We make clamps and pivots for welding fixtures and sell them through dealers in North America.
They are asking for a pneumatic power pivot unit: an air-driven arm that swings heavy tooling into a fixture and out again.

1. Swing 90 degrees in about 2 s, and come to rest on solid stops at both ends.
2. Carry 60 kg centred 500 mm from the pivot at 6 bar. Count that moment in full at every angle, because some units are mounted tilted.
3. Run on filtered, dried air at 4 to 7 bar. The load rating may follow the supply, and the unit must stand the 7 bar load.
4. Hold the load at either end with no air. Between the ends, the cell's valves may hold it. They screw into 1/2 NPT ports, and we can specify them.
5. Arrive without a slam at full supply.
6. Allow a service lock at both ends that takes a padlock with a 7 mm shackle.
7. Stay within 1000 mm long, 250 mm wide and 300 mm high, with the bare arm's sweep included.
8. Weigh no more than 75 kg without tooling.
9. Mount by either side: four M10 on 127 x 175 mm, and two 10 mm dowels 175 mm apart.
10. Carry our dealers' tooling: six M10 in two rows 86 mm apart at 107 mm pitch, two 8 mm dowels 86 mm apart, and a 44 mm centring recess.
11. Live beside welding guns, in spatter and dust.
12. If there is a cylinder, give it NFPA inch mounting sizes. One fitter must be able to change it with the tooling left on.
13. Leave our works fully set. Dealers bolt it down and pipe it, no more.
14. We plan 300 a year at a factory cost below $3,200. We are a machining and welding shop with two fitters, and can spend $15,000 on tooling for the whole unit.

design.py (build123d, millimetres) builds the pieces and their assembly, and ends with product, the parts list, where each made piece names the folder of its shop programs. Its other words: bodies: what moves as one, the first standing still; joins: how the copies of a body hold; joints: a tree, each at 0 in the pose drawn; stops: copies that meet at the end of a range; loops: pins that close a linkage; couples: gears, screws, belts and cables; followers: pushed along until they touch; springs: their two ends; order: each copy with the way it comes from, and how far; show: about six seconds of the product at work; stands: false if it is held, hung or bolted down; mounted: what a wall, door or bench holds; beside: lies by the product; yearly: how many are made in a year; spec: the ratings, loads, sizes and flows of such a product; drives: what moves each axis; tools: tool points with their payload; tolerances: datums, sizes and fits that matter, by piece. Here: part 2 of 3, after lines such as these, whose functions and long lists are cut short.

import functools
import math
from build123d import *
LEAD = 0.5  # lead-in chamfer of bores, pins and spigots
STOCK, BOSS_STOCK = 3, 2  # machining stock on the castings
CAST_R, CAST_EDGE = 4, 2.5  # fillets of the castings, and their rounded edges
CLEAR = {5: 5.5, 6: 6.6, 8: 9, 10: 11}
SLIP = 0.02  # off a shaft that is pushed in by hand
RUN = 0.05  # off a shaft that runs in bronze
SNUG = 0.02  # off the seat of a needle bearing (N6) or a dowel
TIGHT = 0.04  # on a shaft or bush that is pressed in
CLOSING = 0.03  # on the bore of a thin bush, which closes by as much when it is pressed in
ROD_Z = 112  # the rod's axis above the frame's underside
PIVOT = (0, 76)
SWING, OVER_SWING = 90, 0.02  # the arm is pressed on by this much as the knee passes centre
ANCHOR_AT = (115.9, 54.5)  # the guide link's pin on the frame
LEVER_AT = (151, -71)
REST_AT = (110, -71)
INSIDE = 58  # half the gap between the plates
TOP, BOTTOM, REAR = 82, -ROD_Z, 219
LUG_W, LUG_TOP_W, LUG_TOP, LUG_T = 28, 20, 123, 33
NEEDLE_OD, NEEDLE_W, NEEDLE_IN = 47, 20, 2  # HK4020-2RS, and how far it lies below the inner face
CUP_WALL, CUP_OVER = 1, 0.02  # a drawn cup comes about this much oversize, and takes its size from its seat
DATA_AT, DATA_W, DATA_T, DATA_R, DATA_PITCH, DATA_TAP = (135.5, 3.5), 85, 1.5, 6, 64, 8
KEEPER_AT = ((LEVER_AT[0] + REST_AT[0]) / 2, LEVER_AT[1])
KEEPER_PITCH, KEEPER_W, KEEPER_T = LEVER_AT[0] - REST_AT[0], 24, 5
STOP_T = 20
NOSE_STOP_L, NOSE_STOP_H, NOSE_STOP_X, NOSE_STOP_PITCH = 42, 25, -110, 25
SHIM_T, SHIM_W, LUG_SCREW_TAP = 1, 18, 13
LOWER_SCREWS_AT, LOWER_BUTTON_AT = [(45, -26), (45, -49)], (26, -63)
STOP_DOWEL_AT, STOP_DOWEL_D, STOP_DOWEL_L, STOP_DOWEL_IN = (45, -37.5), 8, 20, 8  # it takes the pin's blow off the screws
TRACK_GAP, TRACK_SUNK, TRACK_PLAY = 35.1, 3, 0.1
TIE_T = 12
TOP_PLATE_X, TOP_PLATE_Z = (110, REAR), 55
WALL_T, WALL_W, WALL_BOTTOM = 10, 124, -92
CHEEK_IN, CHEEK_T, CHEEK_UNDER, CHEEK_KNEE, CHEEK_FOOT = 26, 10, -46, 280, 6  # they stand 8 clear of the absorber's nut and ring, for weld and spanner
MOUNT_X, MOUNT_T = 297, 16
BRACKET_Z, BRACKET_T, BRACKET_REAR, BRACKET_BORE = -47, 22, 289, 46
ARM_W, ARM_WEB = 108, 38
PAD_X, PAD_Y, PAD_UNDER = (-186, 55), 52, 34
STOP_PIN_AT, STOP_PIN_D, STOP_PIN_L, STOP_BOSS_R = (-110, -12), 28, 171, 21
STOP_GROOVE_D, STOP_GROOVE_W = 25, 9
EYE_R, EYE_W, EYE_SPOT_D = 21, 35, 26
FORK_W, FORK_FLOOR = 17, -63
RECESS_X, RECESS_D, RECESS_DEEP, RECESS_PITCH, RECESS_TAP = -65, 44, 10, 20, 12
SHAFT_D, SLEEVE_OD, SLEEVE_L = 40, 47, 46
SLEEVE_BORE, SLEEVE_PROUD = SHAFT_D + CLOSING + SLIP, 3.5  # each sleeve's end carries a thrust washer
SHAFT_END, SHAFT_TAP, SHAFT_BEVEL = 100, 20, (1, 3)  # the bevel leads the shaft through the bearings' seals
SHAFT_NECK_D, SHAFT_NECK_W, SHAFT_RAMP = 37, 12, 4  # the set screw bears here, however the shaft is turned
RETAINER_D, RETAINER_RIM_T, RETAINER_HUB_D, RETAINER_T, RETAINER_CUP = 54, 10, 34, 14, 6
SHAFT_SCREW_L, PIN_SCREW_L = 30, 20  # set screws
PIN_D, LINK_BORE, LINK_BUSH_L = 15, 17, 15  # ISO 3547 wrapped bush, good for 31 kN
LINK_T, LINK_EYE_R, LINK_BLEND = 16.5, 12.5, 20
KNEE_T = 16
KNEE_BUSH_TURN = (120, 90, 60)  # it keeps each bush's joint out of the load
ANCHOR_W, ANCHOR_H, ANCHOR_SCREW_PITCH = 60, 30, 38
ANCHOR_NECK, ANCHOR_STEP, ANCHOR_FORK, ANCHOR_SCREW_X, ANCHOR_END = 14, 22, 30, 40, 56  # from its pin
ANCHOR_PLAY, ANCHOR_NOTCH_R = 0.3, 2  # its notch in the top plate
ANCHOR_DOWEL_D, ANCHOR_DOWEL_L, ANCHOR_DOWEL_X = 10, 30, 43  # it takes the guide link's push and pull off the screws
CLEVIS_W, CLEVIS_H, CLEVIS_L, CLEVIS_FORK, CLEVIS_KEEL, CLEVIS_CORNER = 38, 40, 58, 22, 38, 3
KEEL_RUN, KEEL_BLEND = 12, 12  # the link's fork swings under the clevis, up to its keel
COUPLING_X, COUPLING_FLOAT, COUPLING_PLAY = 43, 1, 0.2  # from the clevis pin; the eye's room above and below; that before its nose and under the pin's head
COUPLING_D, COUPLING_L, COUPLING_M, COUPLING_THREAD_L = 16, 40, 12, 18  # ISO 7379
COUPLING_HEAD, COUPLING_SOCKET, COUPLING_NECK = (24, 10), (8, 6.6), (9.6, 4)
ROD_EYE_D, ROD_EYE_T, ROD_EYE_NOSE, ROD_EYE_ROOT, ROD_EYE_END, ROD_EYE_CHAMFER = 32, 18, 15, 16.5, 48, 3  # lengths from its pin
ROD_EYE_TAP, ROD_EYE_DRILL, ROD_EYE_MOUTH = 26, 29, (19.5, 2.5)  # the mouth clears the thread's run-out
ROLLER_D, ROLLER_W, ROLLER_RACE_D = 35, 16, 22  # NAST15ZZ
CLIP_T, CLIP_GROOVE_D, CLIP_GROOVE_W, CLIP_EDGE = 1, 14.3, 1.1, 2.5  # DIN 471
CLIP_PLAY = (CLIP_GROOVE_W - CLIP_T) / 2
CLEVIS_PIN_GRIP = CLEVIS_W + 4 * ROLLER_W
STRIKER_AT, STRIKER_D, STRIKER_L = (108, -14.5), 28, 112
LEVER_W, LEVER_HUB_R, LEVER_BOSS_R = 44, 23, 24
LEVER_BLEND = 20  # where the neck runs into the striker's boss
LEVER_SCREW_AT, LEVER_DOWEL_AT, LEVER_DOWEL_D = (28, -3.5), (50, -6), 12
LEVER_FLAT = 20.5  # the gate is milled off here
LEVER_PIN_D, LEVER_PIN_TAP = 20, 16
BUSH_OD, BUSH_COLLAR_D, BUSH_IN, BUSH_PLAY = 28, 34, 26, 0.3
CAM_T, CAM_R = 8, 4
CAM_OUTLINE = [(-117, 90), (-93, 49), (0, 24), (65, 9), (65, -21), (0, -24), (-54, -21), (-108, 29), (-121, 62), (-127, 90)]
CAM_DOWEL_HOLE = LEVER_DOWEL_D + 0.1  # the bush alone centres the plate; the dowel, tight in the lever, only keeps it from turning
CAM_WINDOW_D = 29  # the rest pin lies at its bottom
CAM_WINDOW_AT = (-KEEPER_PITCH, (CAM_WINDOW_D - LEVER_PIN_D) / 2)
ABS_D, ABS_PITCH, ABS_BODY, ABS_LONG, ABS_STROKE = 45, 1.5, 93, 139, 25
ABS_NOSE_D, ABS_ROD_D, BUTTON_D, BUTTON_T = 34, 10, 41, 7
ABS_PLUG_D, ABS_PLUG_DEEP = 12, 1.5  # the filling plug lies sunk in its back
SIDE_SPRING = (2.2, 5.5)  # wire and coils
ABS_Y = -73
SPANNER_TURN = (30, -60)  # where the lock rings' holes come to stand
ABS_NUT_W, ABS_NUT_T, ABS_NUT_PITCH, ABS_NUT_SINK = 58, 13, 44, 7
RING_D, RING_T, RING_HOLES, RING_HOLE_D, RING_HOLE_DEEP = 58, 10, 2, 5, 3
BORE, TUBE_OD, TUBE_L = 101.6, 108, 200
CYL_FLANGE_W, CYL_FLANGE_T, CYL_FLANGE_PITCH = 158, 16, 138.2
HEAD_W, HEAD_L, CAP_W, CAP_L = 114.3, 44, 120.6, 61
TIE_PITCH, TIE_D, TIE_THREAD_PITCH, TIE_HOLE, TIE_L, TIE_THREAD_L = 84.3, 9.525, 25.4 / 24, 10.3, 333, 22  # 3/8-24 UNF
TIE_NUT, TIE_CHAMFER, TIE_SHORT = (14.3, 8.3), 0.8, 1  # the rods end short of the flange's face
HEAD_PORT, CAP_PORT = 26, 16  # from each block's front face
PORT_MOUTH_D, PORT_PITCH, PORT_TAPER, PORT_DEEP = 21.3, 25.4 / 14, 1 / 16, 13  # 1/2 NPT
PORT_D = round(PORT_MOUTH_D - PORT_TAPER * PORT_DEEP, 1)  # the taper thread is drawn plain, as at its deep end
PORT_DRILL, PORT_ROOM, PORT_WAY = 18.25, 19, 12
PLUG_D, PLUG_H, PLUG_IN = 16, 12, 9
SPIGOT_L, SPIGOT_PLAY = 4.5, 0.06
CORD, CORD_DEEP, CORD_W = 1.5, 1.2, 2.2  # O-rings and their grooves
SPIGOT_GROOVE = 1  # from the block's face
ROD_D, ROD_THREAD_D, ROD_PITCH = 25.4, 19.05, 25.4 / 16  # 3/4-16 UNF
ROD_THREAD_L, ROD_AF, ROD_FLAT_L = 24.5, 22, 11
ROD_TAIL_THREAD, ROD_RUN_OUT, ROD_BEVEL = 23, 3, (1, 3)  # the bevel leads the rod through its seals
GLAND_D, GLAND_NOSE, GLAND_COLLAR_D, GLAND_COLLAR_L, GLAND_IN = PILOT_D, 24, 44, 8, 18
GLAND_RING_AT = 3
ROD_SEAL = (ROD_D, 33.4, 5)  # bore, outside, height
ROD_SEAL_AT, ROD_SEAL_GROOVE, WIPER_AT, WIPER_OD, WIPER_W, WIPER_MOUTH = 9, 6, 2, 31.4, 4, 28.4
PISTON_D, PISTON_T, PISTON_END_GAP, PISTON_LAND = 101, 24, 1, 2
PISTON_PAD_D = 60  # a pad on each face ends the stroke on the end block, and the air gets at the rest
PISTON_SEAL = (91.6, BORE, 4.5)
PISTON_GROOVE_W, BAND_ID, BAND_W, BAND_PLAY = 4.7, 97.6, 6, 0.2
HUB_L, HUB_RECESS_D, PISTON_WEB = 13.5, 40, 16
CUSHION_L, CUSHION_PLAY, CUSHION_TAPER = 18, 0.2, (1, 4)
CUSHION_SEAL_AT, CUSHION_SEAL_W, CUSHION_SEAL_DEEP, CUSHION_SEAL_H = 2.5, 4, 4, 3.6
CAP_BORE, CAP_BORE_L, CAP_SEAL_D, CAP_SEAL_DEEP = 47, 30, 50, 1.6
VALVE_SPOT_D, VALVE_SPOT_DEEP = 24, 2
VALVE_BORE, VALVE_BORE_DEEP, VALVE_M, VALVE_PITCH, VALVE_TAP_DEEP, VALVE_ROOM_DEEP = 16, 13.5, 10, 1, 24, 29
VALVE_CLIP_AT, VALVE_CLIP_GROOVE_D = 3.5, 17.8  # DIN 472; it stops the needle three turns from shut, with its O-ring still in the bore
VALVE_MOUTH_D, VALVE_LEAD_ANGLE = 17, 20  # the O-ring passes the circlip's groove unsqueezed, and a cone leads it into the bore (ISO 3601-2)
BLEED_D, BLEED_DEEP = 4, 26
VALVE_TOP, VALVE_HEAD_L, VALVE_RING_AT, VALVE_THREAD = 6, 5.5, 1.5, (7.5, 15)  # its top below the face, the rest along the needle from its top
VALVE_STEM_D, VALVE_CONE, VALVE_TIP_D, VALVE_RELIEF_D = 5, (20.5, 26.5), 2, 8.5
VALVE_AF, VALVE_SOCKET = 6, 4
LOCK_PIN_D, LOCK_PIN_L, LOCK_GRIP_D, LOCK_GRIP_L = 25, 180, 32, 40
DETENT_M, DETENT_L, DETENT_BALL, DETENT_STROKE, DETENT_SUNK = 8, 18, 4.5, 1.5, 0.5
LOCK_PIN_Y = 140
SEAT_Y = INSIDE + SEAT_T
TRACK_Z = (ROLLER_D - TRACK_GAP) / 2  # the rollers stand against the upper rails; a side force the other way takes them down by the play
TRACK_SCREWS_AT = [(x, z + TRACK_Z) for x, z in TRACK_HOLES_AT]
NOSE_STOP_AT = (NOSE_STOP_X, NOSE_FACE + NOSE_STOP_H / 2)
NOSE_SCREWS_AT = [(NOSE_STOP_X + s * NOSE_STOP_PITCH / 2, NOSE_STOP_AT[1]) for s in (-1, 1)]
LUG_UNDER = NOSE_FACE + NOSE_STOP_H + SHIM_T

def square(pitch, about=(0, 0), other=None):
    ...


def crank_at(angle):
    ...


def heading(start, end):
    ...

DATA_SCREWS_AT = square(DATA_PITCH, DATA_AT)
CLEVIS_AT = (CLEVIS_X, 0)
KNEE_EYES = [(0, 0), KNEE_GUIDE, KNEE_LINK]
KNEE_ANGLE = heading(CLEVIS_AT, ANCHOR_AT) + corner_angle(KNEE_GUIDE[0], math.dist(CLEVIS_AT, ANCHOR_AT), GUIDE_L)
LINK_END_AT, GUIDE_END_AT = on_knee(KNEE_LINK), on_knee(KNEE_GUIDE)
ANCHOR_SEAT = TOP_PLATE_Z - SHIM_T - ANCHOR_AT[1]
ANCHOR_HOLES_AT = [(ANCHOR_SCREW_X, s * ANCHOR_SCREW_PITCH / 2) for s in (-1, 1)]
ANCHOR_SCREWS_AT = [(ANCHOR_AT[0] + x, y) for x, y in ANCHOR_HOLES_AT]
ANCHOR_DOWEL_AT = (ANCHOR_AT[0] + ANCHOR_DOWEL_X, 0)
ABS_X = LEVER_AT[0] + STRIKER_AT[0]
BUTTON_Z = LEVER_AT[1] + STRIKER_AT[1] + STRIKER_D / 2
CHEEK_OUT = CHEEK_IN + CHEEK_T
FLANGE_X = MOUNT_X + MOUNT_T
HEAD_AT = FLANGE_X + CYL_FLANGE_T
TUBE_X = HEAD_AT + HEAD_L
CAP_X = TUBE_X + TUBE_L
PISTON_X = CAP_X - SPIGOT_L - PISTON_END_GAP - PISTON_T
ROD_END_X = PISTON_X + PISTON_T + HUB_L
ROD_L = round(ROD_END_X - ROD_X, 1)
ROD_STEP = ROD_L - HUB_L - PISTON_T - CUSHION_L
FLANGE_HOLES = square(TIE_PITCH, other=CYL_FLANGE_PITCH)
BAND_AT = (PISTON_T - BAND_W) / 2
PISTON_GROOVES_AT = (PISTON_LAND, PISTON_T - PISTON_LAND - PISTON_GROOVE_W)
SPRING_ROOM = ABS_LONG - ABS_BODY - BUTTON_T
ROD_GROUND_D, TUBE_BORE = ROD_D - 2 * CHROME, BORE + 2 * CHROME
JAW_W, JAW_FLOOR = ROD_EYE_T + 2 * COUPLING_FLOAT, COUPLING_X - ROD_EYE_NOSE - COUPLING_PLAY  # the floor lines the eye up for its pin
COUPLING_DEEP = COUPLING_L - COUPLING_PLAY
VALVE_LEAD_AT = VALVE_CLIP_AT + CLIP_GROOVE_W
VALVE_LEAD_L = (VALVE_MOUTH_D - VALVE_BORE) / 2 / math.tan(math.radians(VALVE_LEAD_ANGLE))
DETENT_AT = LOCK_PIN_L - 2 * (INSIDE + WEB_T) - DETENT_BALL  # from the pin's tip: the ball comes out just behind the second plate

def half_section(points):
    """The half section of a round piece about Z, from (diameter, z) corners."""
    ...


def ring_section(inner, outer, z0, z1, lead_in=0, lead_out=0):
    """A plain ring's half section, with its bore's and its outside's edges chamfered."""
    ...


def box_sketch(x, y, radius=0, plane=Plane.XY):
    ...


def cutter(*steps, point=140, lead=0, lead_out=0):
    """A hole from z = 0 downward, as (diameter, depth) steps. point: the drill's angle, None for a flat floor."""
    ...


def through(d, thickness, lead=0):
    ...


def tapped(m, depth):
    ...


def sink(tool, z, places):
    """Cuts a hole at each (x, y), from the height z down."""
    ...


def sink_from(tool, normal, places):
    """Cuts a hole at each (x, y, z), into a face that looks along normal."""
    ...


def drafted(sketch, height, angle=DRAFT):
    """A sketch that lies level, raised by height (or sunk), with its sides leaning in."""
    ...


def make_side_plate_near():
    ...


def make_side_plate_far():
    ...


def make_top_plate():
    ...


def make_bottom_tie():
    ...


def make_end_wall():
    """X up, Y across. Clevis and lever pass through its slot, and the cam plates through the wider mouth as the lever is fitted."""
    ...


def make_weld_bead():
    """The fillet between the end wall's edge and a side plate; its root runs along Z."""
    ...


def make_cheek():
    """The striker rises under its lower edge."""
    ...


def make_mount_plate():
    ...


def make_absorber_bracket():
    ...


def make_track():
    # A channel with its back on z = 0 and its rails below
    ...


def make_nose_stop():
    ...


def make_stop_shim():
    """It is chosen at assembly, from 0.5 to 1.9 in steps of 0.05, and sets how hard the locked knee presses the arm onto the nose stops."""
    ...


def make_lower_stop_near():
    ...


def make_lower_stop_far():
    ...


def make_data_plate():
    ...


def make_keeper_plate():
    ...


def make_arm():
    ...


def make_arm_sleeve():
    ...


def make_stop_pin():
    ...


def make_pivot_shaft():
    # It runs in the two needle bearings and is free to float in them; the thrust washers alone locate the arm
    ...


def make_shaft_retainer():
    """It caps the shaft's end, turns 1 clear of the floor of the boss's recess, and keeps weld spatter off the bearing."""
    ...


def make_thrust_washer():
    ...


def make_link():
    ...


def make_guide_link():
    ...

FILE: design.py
def knee_outline():
    """Three eyes, with hollow flanks that clear the forks' floors."""
    with BuildSketch() as outline:
        with Locations(*KNEE_EYES):
            Circle(LINK_EYE_R + LINK_BLEND)
        offset(amount=-LINK_BLEND)
    return outline.sketch


def make_knee():
    with BuildPart() as knee:
        extrude(knee_outline(), amount=KNEE_T / 2, both=True)
        chamfer(knee.edges().filter_by(Plane.XY), LEAD)
        sink(through(LINK_BORE, KNEE_T, LEAD), KNEE_T / 2, KNEE_EYES)
    return knee.part


def make_anchor():
    """From the guide link's pin, X rearward and Z up. Its fork lies in the top plate's notch, and its tail is screwed under the plate."""
    top, across = Plane.XY.offset(LINK_EYE_R), (-ANCHOR_W / 2, ANCHOR_W / 2)
    with BuildPart() as anchor:
        extrude(box_sketch((ANCHOR_NECK, ANCHOR_END), across, plane=top), amount=-ANCHOR_H)
        extrude(box_sketch((-LINK_EYE_R, ANCHOR_NECK), (-EYE_W / 2, EYE_W / 2), plane=top), amount=-ANCHOR_H)
        extrude(box_sketch((-LINK_EYE_R, ANCHOR_FORK), (-FORK_W / 2, FORK_W / 2), plane=top), amount=-ANCHOR_H, mode=Mode.SUBTRACT)
        extrude(box_sketch((ANCHOR_STEP, ANCHOR_END), across, plane=top), amount=ANCHOR_SEAT - LINK_EYE_R, mode=Mode.SUBTRACT)
        sink_from(through(PIN_D, EYE_W, LEAD), (0, 1, 0), [(0, EYE_W / 2, 0)])
        sink(through(10, ANCHOR_H), ANCHOR_SEAT, ANCHOR_HOLES_AT)
        sink(cutter((ANCHOR_DOWEL_D - SNUG, ANCHOR_H), point=None, lead=LEAD), ANCHOR_SEAT, [(ANCHOR_DOWEL_X, 0)])
    return anchor.part


def make_anchor_shim():
    """It is chosen at assembly, from 0.8 to 2.2 in steps of 0.05. It takes up the pins' play, and sets how hard the locked knee presses the arm onto the lower stops."""
    with BuildPart() as shim:
        extrude(box_sketch((ANCHOR_STEP + ANCHOR_PLAY, ANCHOR_END), (-ANCHOR_W / 2, ANCHOR_W / 2), 1), amount=SHIM_T)
        sink(through(CLEAR[10], SHIM_T), SHIM_T, [*ANCHOR_HOLES_AT, (ANCHOR_DOWEL_X, 0)])
    return shim.part


def clevis_outline():
    """Its keel carries the coupling pin's thread."""
    half = CLEVIS_H / 2
    root, heel = (JAW_FLOOR - KEEL_RUN, -half), (JAW_FLOOR, -CLEVIS_KEEL)
    with BuildSketch() as outline:
        Polygon((0, half), (0, -half), root, heel, (CLEVIS_L, -CLEVIS_KEEL), (CLEVIS_L, half), align=None)
        fillet(outline.vertices().sort_by_distance((*root, 0))[0], KEEL_BLEND)
        chamfer(outline.vertices().group_by(Axis.X)[-1], CLEVIS_CORNER)
        Circle(half)
    return outline.sketch


def make_clevis():
    """The knee lies in the upright fork in front, the rod's eye in the level jaw behind."""
    with BuildPart() as clevis:
        extrude(clevis_outline(), amount=CLEVIS_W / 2, both=True)
        extrude(box_sketch((-CLEVIS_H, CLEVIS_FORK), (-CLEVIS_H, CLEVIS_H)), amount=FORK_W / 2, both=True, mode=Mode.SUBTRACT)
        extrude(box_sketch((JAW_FLOOR, 2 * CLEVIS_L), (-JAW_W / 2, JAW_W / 2)), amount=CLEVIS_W / 2, both=True, mode=Mode.SUBTRACT)
        sink(through(PIN_D, CLEVIS_W, LEAD), CLEVIS_W / 2, [(0, 0)])
        sink_from(cutter((COUPLING_D, COUPLING_DEEP), (COUPLING_M, CLEVIS_H / 2 + CLEVIS_KEEL), point=None, lead=LEAD), (0, 1, 0), [(COUPLING_X, CLEVIS_H / 2, 0)])
    return clevis.part


ROD_EYE_PROFILE = [(ROD_EYE_D - 2 * ROD_EYE_CHAMFER, -ROD_EYE_NOSE), (ROD_EYE_D, ROD_EYE_CHAMFER - ROD_EYE_NOSE), (ROD_EYE_D, ROD_EYE_END - LEAD), (ROD_EYE_D - 2 * LEAD, ROD_EYE_END)]


def make_rod_eye():
    """Z along the rod, X along its pin. It is drawn tight against the rod's shoulder on the bench, by its tongue and the rod's flats."""
    with BuildPart() as eye:
        revolve(half_section([(0, -ROD_EYE_NOSE), *ROD_EYE_PROFILE, (0, ROD_EYE_END)]), Axis.Z)
        for s in (1, -1):
            extrude(box_sketch((s * ROD_EYE_T / 2, s * ROD_EYE_D), (-ROD_EYE_D, ROD_EYE_D), plane=Plane.XY.offset(ROD_EYE_ROOT)), amount=-ROD_EYE_END, mode=Mode.SUBTRACT)
        sink_from(through(COUPLING_D + RUN, ROD_EYE_T, LEAD), (1, 0, 0), [(ROD_EYE_T / 2, 0, 0)])
        sink(cutter(ROD_EYE_MOUTH, (ROD_THREAD_D, ROD_EYE_TAP), (ROD_THREAD_D - ROD_PITCH, ROD_EYE_DRILL), point=None), ROD_EYE_END, [(0, 0)])
    return eye.part


def grooved_pin(grip):
    with BuildPart() as pin:
        Cylinder((PIN_D - SLIP) / 2, grip + 2 * (CLIP_GROOVE_W + CLIP_EDGE))
        chamfer(pin.edges().filter_by(GeomType.CIRCLE), LEAD)
        for z in (grip / 2, -grip / 2 - CLIP_GROOVE_W):
            revolve(ring_section(CLIP_GROOVE_D, 2 * PIN_D, z, z + CLIP_GROOVE_W), Axis.Z, mode=Mode.SUBTRACT)
    return pin.part


def make_link_pin():
    return grooved_pin(EYE_W)


def make_clevis_pin():
    return grooved_pin(CLEVIS_PIN_GRIP)


# ================================================================ absorber lever
@functools.cache
def lever_casting():
    # The striker stands out to one side and twists the neck, so the hub's full section runs on to the boss
    with BuildSketch() as outline:
        with Locations(Location((STRIKER_AT[0] / 2, STRIKER_AT[1] / 2), math.degrees(math.atan2(*STRIKER_AT[::-1])))):
            SlotCenterToCenter(math.hypot(*STRIKER_AT), 2 * LEVER_HUB_R)
        with Locations(STRIKER_AT):
            Circle(LEVER_BOSS_R + 0.5)
        fillet([v for v in outline.vertices() if STRIKER_AT[0] / 2 < v.X < STRIKER_AT[0]], LEVER_BLEND)
    with BuildPart() as casting:
        add(drafted(outline.sketch, LEVER_W / 2 + BOSS_STOCK))
        fillet(casting.faces().sort_by(Axis.Z)[-1].edges(), CAST_R + 1)
        mirror(about=Plane.XY)
    return casting.part


def make_lever():
    with BuildPart() as lever:
        add(lever_casting())
        split(bisect_by=Plane.XY.offset(LEVER_W / 2), keep=Keep.BOTTOM)
        split(bisect_by=Plane.XY.offset(-LEVER_W / 2), keep=Keep.TOP)
        split(bisect_by=Plane.YZ.offset(-LEVER_FLAT), keep=Keep.TOP)
        for d, at in ((BUSH_OD, (0, 0)), (LEVER_DOWEL_D - SNUG, LEVER_DOWEL_AT), (STRIKER_D, STRIKER_AT)):
            sink(through(d, LEVER_W, LEAD), LEVER_W / 2, [at])
        sink(through(8, LEVER_W), LEVER_W / 2, [LEVER_SCREW_AT])
    return lever.part


def cam_outline():
    with BuildSketch() as outline:
        Polygon(*CAM_OUTLINE, align=None)
        fillet([v for v in outline.vertices() if v.Y < CAM_OUTLINE[0][1] - 1], 2 * CAM_R)
        fillet(outline.vertices().group_by(Axis.Y)[-1], CAM_R - 1)
    return outline.sketch


def make_cam_plate():
    # The clevis's inner roller runs onto its finger in the last 30 mm of the stroke.
    # It is turned against the dowel, the way the roller pushes it, before its screw is tightened
    with BuildPart() as plate:
        extrude(cam_outline(), amount=CAM_T, dir=(0, 0, 1))
        for d, at in ((BUSH_OD, (0, 0)), (CAM_DOWEL_HOLE, LEVER_DOWEL_AT), (CLEAR[8], LEVER_SCREW_AT), (CAM_WINDOW_D, CAM_WINDOW_AT)):
            sink(through(d, CAM_T), CAM_T, [at])
    return plate.part


BUSH_COLLAR_L = INSIDE - LEVER_W / 2 - CAM_T - BUSH_PLAY
BUSH_PROFILE = [(BUSH_OD + TIGHT - 2 * LEAD, -BUSH_IN), (BUSH_OD + TIGHT, LEAD - BUSH_IN), (BUSH_OD + TIGHT, 0), (BUSH_COLLAR_D, 0),
                (BUSH_COLLAR_D, BUSH_COLLAR_L - LEAD), (BUSH_COLLAR_D - 2 * LEAD, BUSH_COLLAR_L)]


def make_lever_bush():
    # It is greased when fitted, and its collar keeps the lever in the middle of the frame
    with BuildPart() as bush:
        revolve(half_section([(0, -BUSH_IN), *BUSH_PROFILE, (0, BUSH_COLLAR_L)]), Axis.Z)
        sink(through(LEVER_PIN_D + CLOSING, BUSH_IN + BUSH_COLLAR_L, LEAD), BUSH_COLLAR_L, [(0, 0)])
    return bush.part


def make_lever_pin():
    with BuildPart() as pin:
        Cylinder((LEVER_PIN_D - RUN) / 2, 2 * SEAT_Y)
        chamfer(pin.edges().filter_by(GeomType.CIRCLE), LEAD)
        for s in (1, -1):
            sink_from(tapped(8, LEVER_PIN_TAP), (0, 0, s), [(0, 0, s * SEAT_Y)])
    return pin.part


def make_striker():
    with BuildPart() as pin:
        Cylinder((STRIKER_D + TIGHT) / 2, STRIKER_L, align=(Align.CENTER, Align.CENTER, Align.MIN))
        chamfer(pin.edges().filter_by(GeomType.CIRCLE), LEAD)
    return pin.part


def make_absorber_nut():
    with BuildPart() as nut:
        with BuildSketch():
            Rectangle(ABS_NUT_W, ABS_NUT_W)
        extrude(amount=ABS_NUT_T)
        sink(through(ABS_D, ABS_NUT_T), ABS_NUT_T, [(0, 0)])
        sink(through(5, ABS_NUT_T), ABS_NUT_T, square(ABS_NUT_PITCH))
    return nut.part


def make_lock_ring():
    with BuildPart() as ring:
        revolve(ring_section(ABS_D, RING_D, 0, RING_T, 0, LEAD), Axis.Z)
        with PolarLocations(RING_D / 2, RING_HOLES):  # for a pin spanner; one of them always faces the frame's open side
            sink_from(cutter((RING_HOLE_D, RING_HOLE_DEEP), point=118), (1, 0, 0), [(0, 0, RING_T / 2)])
    return ring.part


# ================================================================ cylinder: Z toward the rear, X up, Y toward the near side
def make_cylinder_flange():
    with BuildPart() as flange:
        Box(HEAD_W, CYL_FLANGE_W, CYL_FLANGE_T, align=(Align.CENTER, Align.CENTER, Align.MIN))
        sink(cutter((GLAND_D, CYL_FLANGE_T), point=None, lead=LEAD), CYL_FLANGE_T, [(0, 0)])
        sink(through(CLEAR[10], CYL_FLANGE_T), CYL_FLANGE_T, FLANGE_HOLES)
        sink(through(TIE_D, CYL_FLANGE_T), CYL_FLANGE_T, square(TIE_PITCH))
    return flange.part


VALVE_SEAT_PROFILE = [(VALVE_SPOT_D, 0), (VALVE_SPOT_D, VALVE_SPOT_DEEP), (VALVE_MOUTH_D, VALVE_SPOT_DEEP), (VALVE_MOUTH_D, VALVE_LEAD_AT),
                      (VALVE_BORE, VALVE_LEAD_AT + VALVE_LEAD_L), (VALVE_BORE, VALVE_BORE_DEEP)]  # diameter, depth


def end_block(width, length, bore, deep, port):
    """What head and cap share. The block lies below z = 0 and the tube's spigot above; port is the depth of port and needle."""
    d = BORE - SPIGOT_PLAY
    with BuildPart() as seat:
        revolve(half_section([(0, 0), *[(across, -depth) for across, depth in VALVE_SEAT_PROFILE], (0, -VALVE_BORE_DEEP)]), Axis.Z)
    with BuildPart() as block:
        Box(width, width, length, align=(Align.CENTER, Align.CENTER, Align.MAX))
        revolve(half_section([(0, 0), (d, 0), (d, SPIGOT_L - LEAD), (d - 2 * LEAD, SPIGOT_L), (0, SPIGOT_L)]), Axis.Z)
        revolve(ring_section(BORE - 2 * CORD_DEEP, TUBE_OD, SPIGOT_GROOVE, SPIGOT_GROOVE + CORD_W), Axis.Z, mode=Mode.SUBTRACT)
        sink(cutter((bore, SPIGOT_L + deep), point=None, lead=LEAD), SPIGOT_L, [(0, 0)])
        groove = SPIGOT_L - CUSHION_SEAL_AT
        revolve(ring_section(bore / 2, bore + 2 * CUSHION_SEAL_DEEP, groove - CUSHION_SEAL_W, groove), Axis.Z, mode=Mode.SUBTRACT)
        sink(through(TIE_HOLE, length), 0, square(TIE_PITCH))
        sink_from(cutter((PORT_D, PORT_DEEP), (PORT_DRILL, PORT_ROOM), point=None), (1, 0, 0), [(width / 2, 0, -port)])
        sink_from(through(PORT_WAY, width / 2), (1, 0, 0), [(width / 2, 0, -port)])
        sink_from(seat.part, (0, 1, 0), [(0, width / 2, -port)])
        sink_from(cutter((VALVE_M, VALVE_TAP_DEEP), (VALVE_M - VALVE_PITCH, VALVE_ROOM_DEEP)), (0, 1, 0), [(0, width / 2, -port)])
        sink_from(through(VALVE_CLIP_GROOVE_D, CLIP_GROOVE_W), (0, 1, 0), [(0, width / 2 - VALVE_CLIP_AT, -port)])
        sink_from(through(BLEED_D, width / 2), (0, 1, 0), [(0, width / 2, -port)])  # the needle's seat
        sink(through(BLEED_D, SPIGOT_L + port), SPIGOT_L, [(0, width / 2 - BLEED_DEEP)])  # the cushion bleeds here
    return block.part


def make_head():
    with BuildPart() as head:
        add(end_block(HEAD_W, HEAD_L, GLAND_D, HEAD_L, HEAD_L - HEAD_PORT))
        sink_from(cutter((GLAND_COLLAR_D, GLAND_COLLAR_L), point=None, lead=LEAD), (0, 0, -1), [(0, 0, -HEAD_L)])
    return head.part


def make_cap():
    with BuildPart() as cap:
        add(mirror(end_block(CAP_W, CAP_L, CAP_BORE, CAP_BORE_L, CAP_PORT), Plane.XY, mode=Mode.PRIVATE))
        sink(cutter((CAP_SEAL_D, CAP_SEAL_DEEP), (ABS_D, CAP_L), point=None), CAP_L, [(0, 0)])
    return cap.part


def make_tube():
    with BuildPart() as tube:
        revolve(ring_section(TUBE_BORE, TUBE_OD, 0, TUBE_L, LEAD), Axis.Z)
    return tube.part


def make_tie_rod():
    with BuildPart() as rod:
        Cylinder(TIE_D / 2, TIE_L, align=(Align.CENTER, Align.CENTER, Align.MIN))
        chamfer(rod.edges().filter_by(GeomType.CIRCLE), TIE_CHAMFER)
    return rod.part

ROD_PROFILE = [(ROD_THREAD_D - 2.4, 0), (ROD_THREAD_D, 1.2), (ROD_THREAD_D, ROD_THREAD_L), (ROD_GROUND_D - 2 * ROD_BEVEL[0], ROD_THREAD_L), (ROD_GROUND_D, ROD_THREAD_L + ROD_BEVEL[1]),
               (ROD_GROUND_D, ROD_STEP), (ROD_THREAD_D - SLIP, ROD_STEP), (ROD_THREAD_D - SLIP, ROD_L - 1.2), (ROD_THREAD_D - 2.4, ROD_L)]


def make_rod():
    with BuildPart() as rod:
        revolve(half_section([(0, 0), *ROD_PROFILE, (0, ROD_L)]), Axis.Z)
        for s in (1, -1):  # spanner flats
            extrude(box_sketch((s * ROD_AF / 2, s * ROD_D), (-ROD_D, ROD_D), plane=Plane.XY.offset(ROD_THREAD_L)), amount=ROD_FLAT_L, mode=Mode.SUBTRACT)
    return rod.part


HUB_D, HUB_END = CAP_BORE - CUSHION_PLAY, PISTON_T + HUB_L
PISTON_PROFILE = [(PISTON_PAD_D, -PISTON_END_GAP), (PISTON_PAD_D, 0), (PISTON_D - 2 * LEAD, 0), (PISTON_D, LEAD), (PISTON_D, PISTON_T - LEAD), (PISTON_D - 2 * LEAD, PISTON_T),
                  (PISTON_PAD_D, PISTON_T), (PISTON_PAD_D, PISTON_T + PISTON_END_GAP), (HUB_D, PISTON_T + PISTON_END_GAP), (HUB_D, HUB_END - CUSHION_TAPER[1]), (HUB_D - 2 * CUSHION_TAPER[0], HUB_END)]


def make_piston():  # its hub is the rear cushion
    with BuildPart() as piston:
        revolve(half_section([(0, 0), (HUB_RECESS_D, 0), (HUB_RECESS_D, -PISTON_END_GAP), *PISTON_PROFILE, (0, HUB_END)]), Axis.Z)
        for z in PISTON_GROOVES_AT:
            revolve(ring_section(PISTON_SEAL[0], BORE, z, z + PISTON_GROOVE_W), Axis.Z, mode=Mode.SUBTRACT)
        revolve(ring_section(BAND_ID, BORE, BAND_AT, BAND_AT + BAND_W), Axis.Z, mode=Mode.SUBTRACT)
        sink(cutter((HUB_RECESS_D, HUB_END - PISTON_WEB), (ROD_THREAD_D, HUB_END), point=None, lead_out=LEAD), HUB_END, [(0, 0)])
        revolve(ring_section(ROD_THREAD_D / 2, ROD_THREAD_D + 2 * CORD_DEEP, BAND_AT, BAND_AT + CORD_W), Axis.Z, mode=Mode.SUBTRACT)
    return piston.part


CUSHION_D = GLAND_D - CUSHION_PLAY
CUSHION_PROFILE = [(CUSHION_D - 2 * CUSHION_TAPER[0], 0), (CUSHION_D, CUSHION_TAPER[1]), (CUSHION_D, CUSHION_L)]


def make_cushion_sleeve():
    with BuildPart() as sleeve:
        revolve(half_section([(0, 0), *CUSHION_PROFILE, (0, CUSHION_L)]), Axis.Z)
        sink(cutter((ROD_THREAD_D, CUSHION_L), point=None, lead_out=LEAD), CUSHION_L, [(0, 0)])
    return sleeve.part


GLAND_PROFILE = [(GLAND_D - RUN - 2 * LEAD, -GLAND_NOSE), (GLAND_D - RUN, LEAD - GLAND_NOSE), (GLAND_D - RUN, 0), (GLAND_COLLAR_D - RUN, 0), (GLAND_COLLAR_D - RUN, GLAND_COLLAR_L - LEAD),
                 (GLAND_COLLAR_D - RUN - 2 * LEAD, GLAND_COLLAR_L), (GLAND_D - RUN, GLAND_COLLAR_L), (GLAND_D - RUN, GLAND_IN - LEAD), (GLAND_D - RUN - 2 * LEAD, GLAND_IN)]


def make_rod_bushing():
    # The flange traps its collar in the head, and its nose centres the flange and is the cylinder's pilot in the mount plate
    with BuildPart() as bushing:
        revolve(half_section([(0, -GLAND_NOSE), *GLAND_PROFILE, (0, GLAND_IN)]), Axis.Z)
        revolve(ring_section(GLAND_COLLAR_D - 2 * CORD_DEEP, 2 * GLAND_D, GLAND_RING_AT, GLAND_RING_AT + CORD_W), Axis.Z, mode=Mode.SUBTRACT)
        sink_from(cutter((WIPER_MOUTH, WIPER_AT), (WIPER_OD, WIPER_AT + WIPER_W), (ROD_D + RUN, GLAND_NOSE + GLAND_IN), point=None, lead_out=LEAD), (0, 0, -1), [(0, 0, -GLAND_NOSE)])
        revolve(ring_section(ROD_D / 2, ROD_SEAL[1], ROD_SEAL_AT, ROD_SEAL_AT + ROD_SEAL_GROOVE), Axis.Z, mode=Mode.SUBTRACT)
    return bushing.part


VALVE_PROFILE = [(VALVE_TIP_D, -VALVE_CONE[1]), (VALVE_STEM_D, -VALVE_CONE[0]), (VALVE_STEM_D, -VALVE_THREAD[1]), (VALVE_M - 1.4, -VALVE_THREAD[1]), (VALVE_M, 0.7 - VALVE_THREAD[1]),
                 (VALVE_M, -VALVE_HEAD_L), (VALVE_BORE - 0.1 - 2 * LEAD, -VALVE_HEAD_L), (VALVE_BORE - 0.1, LEAD - VALVE_HEAD_L), (VALVE_BORE - 0.1, 0)]


def make_cushion_needle():
    """A circlip above its head keeps it in, and a nylon patch on its thread keeps the setting."""
    with BuildPart() as needle:
        revolve(half_section([(0, -VALVE_CONE[1]), *VALVE_PROFILE, (0, 0)]), Axis.Z)
        revolve(ring_section(VALVE_BORE - 2 * CORD_DEEP, 2 * VALVE_BORE, -VALVE_RING_AT - CORD_W, -VALVE_RING_AT), Axis.Z, mode=Mode.SUBTRACT)
        revolve(ring_section(VALVE_RELIEF_D, 2 * VALVE_M, -VALVE_THREAD[0], -VALVE_HEAD_L), Axis.Z, mode=Mode.SUBTRACT)  # thread relief
        sink(cutter((VALVE_AF, VALVE_SOCKET + 1), point=118), 0, [(0, 0)])
        with BuildSketch():
            RegularPolygon(VALVE_AF / 2, 6, major_radius=False)
        extrude(amount=-VALVE_SOCKET, mode=Mode.SUBTRACT)
    return needle.part


# ================================================================ bought parts
HEADS = {"ISO4762": {5: (8.5, 5, 4), 6: (10, 6, 5), 8: (13, 8, 6), 10: (16, 10, 8)}, "ISO7380": {6: (10.5, 3.3, 4), 8: (14, 4.4, 5)},
         "ISO10642": {6: (13.44, 3.72, 4), 10: (22.4, 6.2, 6)}, "ISO4026": {8: (8, 0, 4), 10: (10, 0, 5)}}


def make_screw(kind, m, length):
    d, h, key = HEADS[kind][m]
    head, top = {"ISO4762": ([(m, 0), (d, 0), (d, 0.9 * h), (d - 0.18 * h, h)], h), "ISO7380": ([(m, 0), (d, 0), (d, 0.15 * h), (0.9 * d, 0.4 * h), (0.7 * d, 0.73 * h), (0.46 * d, h)], h),
                 "ISO10642": ([(m, -h), (d, 0)], 0), "ISO4026": ([(m, 0)], 0)}[kind]
    with BuildPart() as screw:
        revolve(half_section([(0, -length), (m - 1.2, -length), (m, 0.6 - length), *head, (0, top)]), Axis.Z)
        with BuildSketch(Plane.XY.offset(top)):
            RegularPolygon(key / 2, 6, major_radius=False)
        extrude(amount=-0.55 * (h or m), mode=Mode.SUBTRACT)
    return screw.part


def make_nut(d, across, height):
    with BuildPart() as nut:
        with BuildSketch():
            RegularPolygon(across / 2, 6, major_radius=False)
        extrude(amount=height)
        revolve(ring_section(d, 1.2 * across, 0, height, 0, 0.1 * across), Axis.Z, mode=Mode.INTERSECT)
    return nut.part


def make_ring(inner, outer, height, lead_in=0, lead_out=0):
    with BuildPart() as ring:
        revolve(ring_section(inner, outer, 0, height, lead_in, lead_out), Axis.Z)
    return ring.part


def make_o_ring(bore, cord):
    with BuildPart() as ring:
        Torus((bore + cord) / 2, cord / 2)
    return ring.part


def make_cup_seal(inner, outer, h):
    """The heel lies on z = 0, and the lips open to +z; they stand as they do unsqueezed."""
    w = outer - inner
    shape = [(0.5, 0.55), (0.3, 1), (0.05, 1), (-0.1, 0.82), (0.05, 0.4), (0.05, 0), (0.95, 0), (0.95, 0.4), (1.1, 0.82), (0.95, 1), (0.7, 1)]
    with BuildPart() as seal:
        revolve(half_section([(inner + a * w, b * h) for a, b in shape]), Axis.Z)
    return seal.part


def make_wiper():
    lip = ROD_D - 1
    with BuildPart() as wiper:
        revolve(half_section([(lip, -WIPER_AT), (lip + 2, -WIPER_AT), (WIPER_MOUTH - 0.2, 0), (WIPER_OD, 0), (WIPER_OD, WIPER_W), (ROD_D + 0.8, WIPER_W), (ROD_D + 0.8, 0)]), Axis.Z)
    return wiper.part


def make_wear_band():
    with BuildPart() as band:
        revolve(ring_section(BAND_ID, BORE - RUN, 0, BAND_W - BAND_PLAY), Axis.Z, 357)  # slit, to spring over the piston
    return band.part


def make_needle_cup(bore, outer, width):
    needle = (outer - bore) / 2 - CUP_WALL
    with BuildPart() as cup:
        revolve(ring_section(bore + 0.4 * needle, outer + CUP_OVER, 0, width), Axis.Z)
        fillet(cup.edges().filter_by(GeomType.CIRCLE).group_by(SortBy.RADIUS)[-1], 0.8 * CUP_WALL)
        revolve(ring_section(bore, outer - 2 * CUP_WALL, CUP_WALL, width - CUP_WALL), Axis.Z, mode=Mode.SUBTRACT)
    return cup.part


def make_needles(bore, outer, width, count):
    needle = (outer - bore) / 2 - CUP_WALL
    with BuildPart() as needles:
        revolve(ring_section(bore + 0.6 * needle, bore + 1.5 * needle, CUP_WALL + 0.1, width - CUP_WALL - 0.1), Axis.Z)  # the cage
        with Locations((0, 0, width / 2)):
            with PolarLocations((bore + needle) / 2, count):
                Cylinder(needle / 2 - 0.01, width - 2 * CUP_WALL - 0.4 * needle - 0.6)
    return needles.part


def make_link_bush():
    """Its bore is drawn as it is when fitted, and its joint lies toward -Y, out of the load."""
    with BuildPart() as bush:
        revolve(ring_section(PIN_D + SLIP, LINK_BORE + TIGHT, 0, LINK_BUSH_L, 0.2, 0.3), Axis.Z)
        extrude(box_sketch((-0.1, 0.1), (-LINK_BORE, 0)), amount=LINK_BUSH_L, mode=Mode.SUBTRACT)
    return bush.part


def make_coupling_pin():
    """A shoulder screw; the shoulder's end seats on z = 0."""
    d, head, (neck, neck_l), top = COUPLING_D - SLIP, COUPLING_HEAD[0], COUPLING_NECK, COUPLING_L + COUPLING_HEAD[1]
    with BuildPart() as pin:
        revolve(half_section([(0, -COUPLING_THREAD_L), (COUPLING_M - 2, -COUPLING_THREAD_L), (COUPLING_M, 1 - COUPLING_THREAD_L), (COUPLING_M, -neck_l), (neck, -neck_l), (neck, 0),
                              (d - 2 * LEAD, 0), (d, LEAD), (d, COUPLING_L), (head, COUPLING_L), (head, top - 1), (head - 2, top), (0, top)]), Axis.Z)
        with BuildSketch(Plane.XY.offset(top)):
            RegularPolygon(COUPLING_SOCKET[0] / 2, 6, major_radius=False)
        extrude(amount=-COUPLING_SOCKET[1], mode=Mode.SUBTRACT)
    return pin.part


def make_detent_body():
    """A ball plunger; its nose lies on z = 0, rolled in over the ball."""
    with BuildPart() as body:
        revolve(ring_section(0, DETENT_M, -DETENT_L, 0, 0, 0.6), Axis.Z)
        sink(cutter((DETENT_BALL - 0.1, 0.3), (DETENT_BALL + 0.1, 0.6 * DETENT_L), point=None), 0, [(0, 0)])
        with BuildSketch(Plane.XY.offset(-DETENT_L)):
            RegularPolygon(DETENT_M / 4, 6, major_radius=False)
        extrude(amount=0.4 * DETENT_M, mode=Mode.SUBTRACT)
    return body.part


def make_detent_ball():
    with BuildPart() as ball:
        with Locations((0, 0, DETENT_STROKE - DETENT_BALL / 2)):
            Sphere(DETENT_BALL / 2)
    return ball.part


def make_roller_hub():
    """Inner ring and side shields of a track roller."""
    with BuildPart() as hub:
        revolve(ring_section(PIN_D, ROLLER_RACE_D + 5, 0, ROLLER_W), Axis.Z)
        revolve(ring_section(ROLLER_RACE_D, ROLLER_D, 1.5, ROLLER_W - 1.5), Axis.Z, mode=Mode.SUBTRACT)
    return hub.part


def make_roller_tyre():
    with BuildPart() as tyre:
        revolve(ring_section(ROLLER_RACE_D + 5.4, ROLLER_D, 0.2, ROLLER_W - 0.2, 0, LEAD), Axis.Z)
        revolve(ring_section(ROLLER_RACE_D + 0.04, ROLLER_RACE_D + 6, 1.6, ROLLER_W - 1.6), Axis.Z)
    return tyre.part


def make_circlip():
    inner, lug, gap = CLIP_GROOVE_D / 2, 3.6, 3.3
    with BuildPart() as clip:
        with BuildSketch():
            with Locations((0, 0.4)):
                Circle(inner + 1.8)
            with Locations((0, -0.6 * inner)):
                Rectangle(3 * gap, inner + lug, align=(Align.CENTER, Align.MAX))
            Circle(inner + lug, mode=Mode.INTERSECT)
            Circle(inner, mode=Mode.SUBTRACT)
            Rectangle(gap, 2 * inner, align=(Align.CENTER, Align.MAX), mode=Mode.SUBTRACT)
            with Locations((-gap, -inner - 1.3), (gap, -inner - 1.3)):
                Circle(0.85, mode=Mode.SUBTRACT)
        extrude(amount=CLIP_T)
    return clip.part


def make_needle_circlip():
    outer, back, lug, gap = VALVE_CLIP_GROOVE_D / 2, 2.1, 3.9, 4.2
    with BuildPart() as clip:
        with BuildSketch():
            Circle(outer)
            with Locations((0, -0.2 * back)):
                Circle(outer - 0.8 * back, mode=Mode.SUBTRACT)
            with Locations((0, -outer)):
                Rectangle(2.4 * gap, lug, align=(Align.CENTER, Align.MIN))
            Circle(outer, mode=Mode.INTERSECT)
            Rectangle(gap, 2 * outer, align=(Align.CENTER, Align.MAX), mode=Mode.SUBTRACT)
            with Locations((-0.85 * gap, 2.4 - outer), (0.85 * gap, 2.4 - outer)):
                Circle(0.85, mode=Mode.SUBTRACT)
        extrude(amount=CLIP_T)
    return clip.part


def make_absorber_body():
    """Its back is on z = 0, and it pushes toward -z."""
    nose = ABS_LONG - BUTTON_T - ABS_STROKE
    with BuildPart() as body:
        revolve(half_section([(0, 0), (ABS_D - 3, 0), (ABS_D, -1.5), (ABS_D, 1 - ABS_BODY), (ABS_D - 2, -ABS_BODY), (ABS_NOSE_D, -ABS_BODY), (ABS_NOSE_D, -nose), (0, -nose)]), Axis.Z)
        sink_from(through(ABS_ROD_D + 0.06, 2 * ABS_STROKE + 1), (0, 0, -1), [(0, 0, -nose)])
        revolve(ring_section(0, 2 * ABS_ROD_D, ABS_STROKE - nose - 5, 2 * ABS_STROKE - nose + 1), Axis.Z, mode=Mode.SUBTRACT)  # the oil chamber
        sink(cutter((ABS_PLUG_D, ABS_PLUG_DEEP), point=None), 0, [(0, 0)])
    return body.part


def make_absorber_plunger():
    """The button's face is on z = 0."""
    piston = BUTTON_T + 2 * ABS_STROKE - 5
    with BuildPart() as plunger:
        revolve(half_section([(0, 0), (BUTTON_D - 2, 0), (BUTTON_D, 1), (BUTTON_D, BUTTON_T), (ABS_ROD_D, BUTTON_T), (ABS_ROD_D, piston), (2 * ABS_ROD_D - 0.1, piston),
                              (2 * ABS_ROD_D - 0.1, piston + 5), (0, piston + 5)]), Axis.Z)
    return plunger.part


def make_absorber_spring(length, wire, coils):
    rise = length - wire
    with BuildPart() as spring:
        with BuildLine():
            coil = Helix(rise / coils, rise, (BUTTON_D - wire) / 2, center=(0, 0, wire / 2))
        with BuildSketch(Plane(origin=coil @ 0, z_dir=coil % 0)):
            Circle(wire / 2)
        sweep(is_frenet=True)
    return spring.part


def make_port_plug():
    with BuildPart() as plug:
        revolve(half_section([(0, -PLUG_IN), (PORT_D - 2, -PLUG_IN), (PORT_D, 1 - PLUG_IN), (PORT_D, 0), (PLUG_D, 0), (PLUG_D, PLUG_H - 1), (PLUG_D - 2, PLUG_H), (0, PLUG_H)]), Axis.Z)
        with BuildSketch(Plane.XY.offset(1)):
            with PolarLocations(PLUG_D / 2 + 2, 4, start_angle=45):  # finger grips
                Circle(3)
        extrude(amount=PLUG_H, mode=Mode.SUBTRACT)
    return plug.part


# ================================================================ places
SIDES = (1, -1)  # near, far


def spot(x, z, y=0):
    return [x, y, ROD_Z + z]


def outward(side, at, out):
    """On one side, out from the middle plane, with Z pointing away from it."""
    return Plane(origin=spot(*at, -side * out), x_dir=(1, 0, 0), z_dir=(0, -side, 0)).location


def both(places, out):
    return [outward(side, at, out) for side in SIDES for at in places]


def axial(x, way=1, up=0, near=0):
    """On a line along the cylinder, with X up."""
    return Plane(origin=spot(x, up, -near), x_dir=(0, 0, 1), z_dir=(way, 0, 0)).location


ON_ARM = outward(1, PIVOT, 0) * Rot(0, 0, SWING)
ON_PAD = ON_ARM * Rot(-90, 0, 0)  # Z out of the tooling face
ON_LINK = outward(1, crank_at(SWING), 0) * Rot(0, 0, heading(crank_at(SWING), LINK_END_AT))
ON_GUIDE = outward(1, ANCHOR_AT, 0) * Rot(0, 0, heading(ANCHOR_AT, GUIDE_END_AT))
ON_KNEE = outward(1, CLEVIS_AT, 0) * Rot(0, 0, KNEE_ANGLE)
BUSHED_EYES = [ON_LINK, ON_GUIDE, *[ON_KNEE * Pos(*at) * Rot(0, 0, turn) for at, turn in zip(KNEE_EYES, KNEE_BUSH_TURN)]]
LINK_PINS_AT = [crank_at(SWING), LINK_END_AT, GUIDE_END_AT, ANCHOR_AT]
PIN_GRIPS = [*[(at, EYE_W) for at in LINK_PINS_AT], (CLEVIS_AT, CLEVIS_PIN_GRIP)]
ON_LEVER = outward(1, LEVER_AT, 0)
ON_LOCK_PIN = Location((0, LOCK_PIN_Y, LOCK_GRIP_D / 2), (0, 90, 0))
ON_DETENT = ON_LOCK_PIN * Pos(DETENT_SUNK - LOCK_PIN_D / 2, 0, DETENT_AT) * Rot(0, -90, 0)
BLOCKS = [(HEAD_AT + HEAD_PORT, HEAD_W / 2), (CAP_X + CAP_PORT, CAP_W / 2)]  # x of port and needle, half width
ROLLERS = [outward(side, CLEVIS_AT, CLEVIS_W / 2 + k * ROLLER_W) for k in (0, 1) for side in SIDES]  # two for the cam plates, two for the tracks


def on_lever(at):
    return LEVER_AT[0] + at[0], LEVER_AT[1] + at[1]


if __name__ == "__main__":
    track, nose_stop, shim, data_plate, keeper = make_track(), make_nose_stop(), make_stop_shim(), make_data_plate(), make_keeper_plate()
    cheek, sleeve, retainer, washer = make_cheek(), make_arm_sleeve(), make_shaft_retainer(), make_thrust_washer()
    cam_plate, lever_bush, lever_pin, lock_ring = make_cam_plate(), make_lever_bush(), make_lever_pin(), make_lock_ring()
    tie_rod, needle = make_tie_rod(), make_cushion_needle()
    pivot_cup, pivot_needles = make_needle_cup(SHAFT_D, NEEDLE_OD, NEEDLE_W), make_needles(SHAFT_D, NEEDLE_OD, NEEDLE_W, 41)
    link_bush, link_pin, needle_clip, bead = make_link_bush(), make_link_pin(), make_needle_circlip(), make_weld_bead()
    hub, tyre, circlip = make_roller_hub(), make_roller_tyre(), make_circlip()
    absorber, plunger, plug = make_absorber_body(), make_absorber_plunger(), make_port_plug()
    tie_nut, piston_seal, stop_dowel = make_nut(TIE_D, *TIE_NUT), make_cup_seal(*PISTON_SEAL), make_ring(0, STOP_DOWEL_D, STOP_DOWEL_L, 0, LEAD)
    tube_ring, needle_ring = make_o_ring(99, CORD), make_o_ring(13.5, CORD)
    track_screw, stop_screw, stop_button = make_screw("ISO10642", 6, 20), make_screw("ISO4762", 6, 30), make_screw("ISO7380", 8, 30)
    data_screw, short_screw, pin_screw = make_screw("ISO7380", 6, 8), make_screw("ISO4762", 6, 10), make_screw("ISO7380", 8, 16)
    keeper_screw, cam_screw, nut_screw = make_screw("ISO7380", 6, 16), make_screw("ISO4762", 8, 20), make_screw("ISO4762", 5, 25)
    retainer_screw, flange_screw, lug_screw = make_screw("ISO10642", 10, 25), make_screw("ISO4762", 10, 30), make_screw("ISO10642", 6, 30)
    anchor_screw = make_screw("ISO10642", 10, 25)
    seal_back = SPIGOT_L - CUSHION_SEAL_AT - (CUSHION_SEAL_W + CUSHION_SEAL_H) / 2

    assembly = Compound(children=[
        outward(1, (0, 0), INSIDE) * make_side_plate_near(),  # Side plate near-1
        outward(-1, (0, 0), INSIDE) * make_side_plate_far(),  # Side plate far-1
        Location(spot(0, TOP_PLATE_Z)) * make_top_plate(),  # Top plate-1
        Location(spot(0, BOTTOM)) * make_bottom_tie(),  # Bottom tie-1
        axial(REAR) * make_end_wall(),  # End wall-1
        *[Location(spot(REAR, (TOP_PLATE_Z + WALL_BOTTOM) / 2, -side * WALL_W / 2), (0, 0, -45 - 45 * side)) * bead for side in SIDES],  # Weld bead
        *[outward(1, (0, 0), out) * cheek for out in (CHEEK_IN, -CHEEK_OUT)],  # Cheek
        axial(MOUNT_X) * make_mount_plate(),  # Mount plate-1
        Location(spot(ABS_X, BRACKET_Z, ABS_Y)) * make_absorber_bracket(),  # Absorber bracket-1
        *[place * track for place in both([(0, TRACK_Z)], INSIDE + TRACK_SUNK)],  # Track
        *[place * track_screw for place in both(TRACK_SCREWS_AT, SEAT_Y)],  # Track screw
        *[outward(1, NOSE_STOP_AT, out) * nose_stop for out in (SEAT_Y, -SEAT_Y - STOP_T)],  # Nose stop
        *[Location(spot(NOSE_STOP_X, LUG_UNDER - SHIM_T, -side * (SEAT_Y + STOP_T / 2))) * shim for side in SIDES],  # Stop shim
        *[Location(spot(NOSE_STOP_X, LUG_TOP, -side * (SEAT_Y + STOP_T / 2))) * lug_screw for side in SIDES],  # Lug screw
        *[place * stop_dowel for place in both([STOP_DOWEL_AT], SEAT_Y + STOP_DOWEL_IN - STOP_DOWEL_L)],  # Stop dowel
        outward(1, (0, 0), SEAT_Y) * make_lower_stop_near(),  # Lower stop near-1
        outward(-1, (0, 0), SEAT_Y) * make_lower_stop_far(),  # Lower stop far-1
        *[place * stop_screw for place in both(NOSE_SCREWS_AT + LOWER_SCREWS_AT, SEAT_Y + STOP_T)],  # Stop screw
        *[place * stop_button for place in both([LOWER_BUTTON_AT], SEAT_Y + STOP_T)],  # Stop button screw
        *[place * data_plate for place in both([DATA_AT], SEAT_Y)],  # Data plate
        *[place * data_screw for place in both(DATA_SCREWS_AT, SEAT_Y + DATA_T)],  # Data plate screw
        *[place * keeper for place in both([KEEPER_AT], SEAT_Y)],  # Keeper plate
        *[place * keeper_screw for place in both([KEEPER_AT], SEAT_Y + KEEPER_T)],  # Keeper screw
        *[place * pin_screw for place in both([LEVER_AT, REST_AT], SEAT_Y + KEEPER_T)],  # Pin screw
        *[outward(1, at, 0) * lever_pin for at in (LEVER_AT, REST_AT)],  # Lever pin
        *[place * pivot_cup for place in both([PIVOT], INSIDE + NEEDLE_IN)],  # Pivot bearing cup
        *[place * pivot_needles for place in both([PIVOT], INSIDE + NEEDLE_IN)],  # Pivot bearing needles
        ON_ARM * make_arm(),  # Arm-1
        *[place * sleeve for place in both([PIVOT], ARM_W / 2 + SLEEVE_PROUD - SLEEVE_L)],  # Arm sleeve
        ON_ARM * make_pivot_shaft(),  # Pivot shaft-1
        ON_PAD * Pos(0, 0, SHAFT_NECK_D / 2 + SHAFT_SCREW_L) * make_screw("ISO4026", 10, SHAFT_SCREW_L),  # Shaft set screw-1
        *[place * washer for place in both([PIVOT], ARM_W / 2)],  # Thrust washer
        *[place * retainer for place in both([PIVOT], SHAFT_END - RETAINER_CUP)],  # Shaft retainer
        *[place * retainer_screw for place in both([PIVOT], SHAFT_END - RETAINER_CUP + RETAINER_T)],  # Retainer screw
        ON_ARM * Pos(*STOP_PIN_AT) * make_stop_pin(),  # Stop pin-1
        ON_ARM * Pos(STOP_PIN_AT[0] - STOP_GROOVE_D / 2 - PIN_SCREW_L, STOP_PIN_AT[1]) * Rot(0, -90, 0) * make_screw("ISO4026", 8, PIN_SCREW_L),  # Pin set screw-1
        *[ON_PAD * Pos(RECESS_X + s * RECESS_PITCH / 2, 0, PAD_Y - RECESS_DEEP) * short_screw for s in SIDES],  # Recess screw
        ON_LINK * make_link(),  # Link-1
        ON_KNEE * make_knee(),  # Knee-1
        ON_GUIDE * make_guide_link(),  # Guide link-1
        Location(spot(*ANCHOR_AT)) * make_anchor(),  # Anchor-1
        Location(spot(ANCHOR_AT[0], TOP_PLATE_Z - SHIM_T)) * make_anchor_shim(),  # Anchor shim-1
        *[Location(spot(x, TOP_PLATE_Z + TIE_T, y)) * anchor_screw for x, y in ANCHOR_SCREWS_AT],  # Anchor screw
        Location(spot(ANCHOR_DOWEL_AT[0], TOP_PLATE_Z + TIE_T - ANCHOR_DOWEL_L)) * make_ring(0, ANCHOR_DOWEL_D, ANCHOR_DOWEL_L, 0, LEAD),  # Anchor dowel-1
        *[place * Pos(0, 0, -LINK_BUSH_L / 2) * link_bush for place in BUSHED_EYES],  # Link bush
        *[outward(1, at, 0) * link_pin for at in LINK_PINS_AT],  # Link pin
        outward(1, CLEVIS_AT, 0) * make_clevis(),  # Clevis-1
        outward(1, CLEVIS_AT, 0) * make_clevis_pin(),  # Clevis pin-1
        *[place * hub for place in ROLLERS],  # Roller hub
        *[place * tyre for place in ROLLERS],  # Roller tyre
        *[place * circlip for at, grip in PIN_GRIPS for place in both([at], grip / 2 + CLIP_PLAY)],  # Circlip
        ON_LEVER * make_lever(),  # Lever-1
        *[ON_LEVER * Pos(0, 0, z) * cam_plate for z in (LEVER_W / 2, -LEVER_W / 2 - CAM_T)],  # Cam plate
        *[place * lever_bush for place in both([LEVER_AT], LEVER_W / 2 + CAM_T)],  # Lever bush
        ON_LEVER * Pos(*LEVER_DOWEL_AT, -LEVER_W / 2 - CAM_T) * make_ring(0, LEVER_DOWEL_D, LEVER_W + 2 * CAM_T, 0, 0.8),  # Lever dowel-1
        *[place * cam_screw for place in both([on_lever(LEVER_SCREW_AT)], LEVER_W / 2 + CAM_T)],  # Cam screw
        ON_LEVER * Pos(*STRIKER_AT, -LEVER_W / 2) * make_striker(),  # Striker-1
        Location(spot(ABS_X, BRACKET_Z + BRACKET_T, ABS_Y)) * make_absorber_nut(),  # Absorber nut-1
        *[Location(spot(x, BRACKET_Z + ABS_NUT_SINK, y), (180, 0, 0)) * nut_screw for x, y in square(ABS_NUT_PITCH, (ABS_X, ABS_Y))],  # Absorber nut screw
        Location(spot(ABS_X, BUTTON_Z + ABS_LONG, ABS_Y)) * absorber,  # Side absorber body-1
        Location(spot(ABS_X, BUTTON_Z, ABS_Y)) * plunger,  # Side absorber plunger-1

        Location(spot(ABS_X, BUTTON_Z + BUTTON_T, ABS_Y)) * make_absorber_spring(SPRING_ROOM, *SIDE_SPRING),  # Side absorber spring-1
        Location(spot(ABS_X, BRACKET_Z + BRACKET_T + ABS_NUT_T, ABS_Y), (0, 0, SPANNER_TURN[0])) * lock_ring,  # Lock ring-1
        axial(FLANGE_X) * make_cylinder_flange(),  # Cylinder flange-1
        *[axial(HEAD_AT, 1, up, near) * flange_screw for up, near in FLANGE_HOLES],  # Flange screw
        axial(TUBE_X) * make_head(),  # Head-1
        axial(TUBE_X) * make_tube(),  # Tube-1
        axial(CAP_X) * make_cap(),  # Cap-1
        *[axial(x) * tube_ring for x in (TUBE_X + SPIGOT_GROOVE + CORD_W / 2, CAP_X - SPIGOT_GROOVE - CORD_W / 2)],  # Tube O-ring
        *[axial(FLANGE_X + TIE_SHORT, 1, up, near) * tie_rod for up, near in square(TIE_PITCH)],  # Tie rod
        *[axial(CAP_X + CAP_L, 1, up, near) * tie_nut for up, near in square(TIE_PITCH)],  # Tie rod nut
        axial(HEAD_AT) * make_rod_bushing(),  # Rod bushing-1
        axial(HEAD_AT + GLAND_RING_AT + CORD_W / 2) * make_o_ring(41.5, CORD),  # Bushing O-ring-1
        axial(HEAD_AT + ROD_SEAL_AT) * make_cup_seal(*ROD_SEAL),  # Rod seal-1
        axial(HEAD_AT - GLAND_NOSE + WIPER_AT) * make_wiper(),  # Rod wiper-1
        axial(TUBE_X + seal_back) * make_cup_seal(CUSHION_D, GLAND_D + 2 * CUSHION_SEAL_DEEP, CUSHION_SEAL_H),  # Head cushion seal-1
        axial(CAP_X - seal_back, -1) * make_cup_seal(HUB_D, CAP_BORE + 2 * CUSHION_SEAL_DEEP, CUSHION_SEAL_H),  # Cap cushion seal-1
        *[outward(1, (x, 0), half - VALVE_TOP) * needle for x, half in BLOCKS],  # Cushion needle
        *[outward(1, (x, 0), half - VALVE_TOP - VALVE_RING_AT - CORD_W / 2) * needle_ring for x, half in BLOCKS],  # Needle O-ring
        *[outward(1, (x, 0), half - VALVE_CLIP_AT - CLIP_T - CLIP_PLAY) * needle_clip for x, half in BLOCKS],  # Needle circlip
        *[Location(spot(x, half)) * plug for x, half in BLOCKS],  # Port plug
        axial(ROD_END_X - ROD_L) * make_rod(),  # Rod-1
        axial(PISTON_X - CUSHION_L) * make_cushion_sleeve(),  # Cushion sleeve-1
        axial(PISTON_X) * make_piston(),  # Piston-1
        axial(PISTON_X + BAND_AT + CORD_W / 2) * make_o_ring(19, CORD),  # Piston O-ring-1
        axial(PISTON_X + PISTON_GROOVES_AT[0] + PISTON_GROOVE_W, -1) * piston_seal,  # Piston seal-1
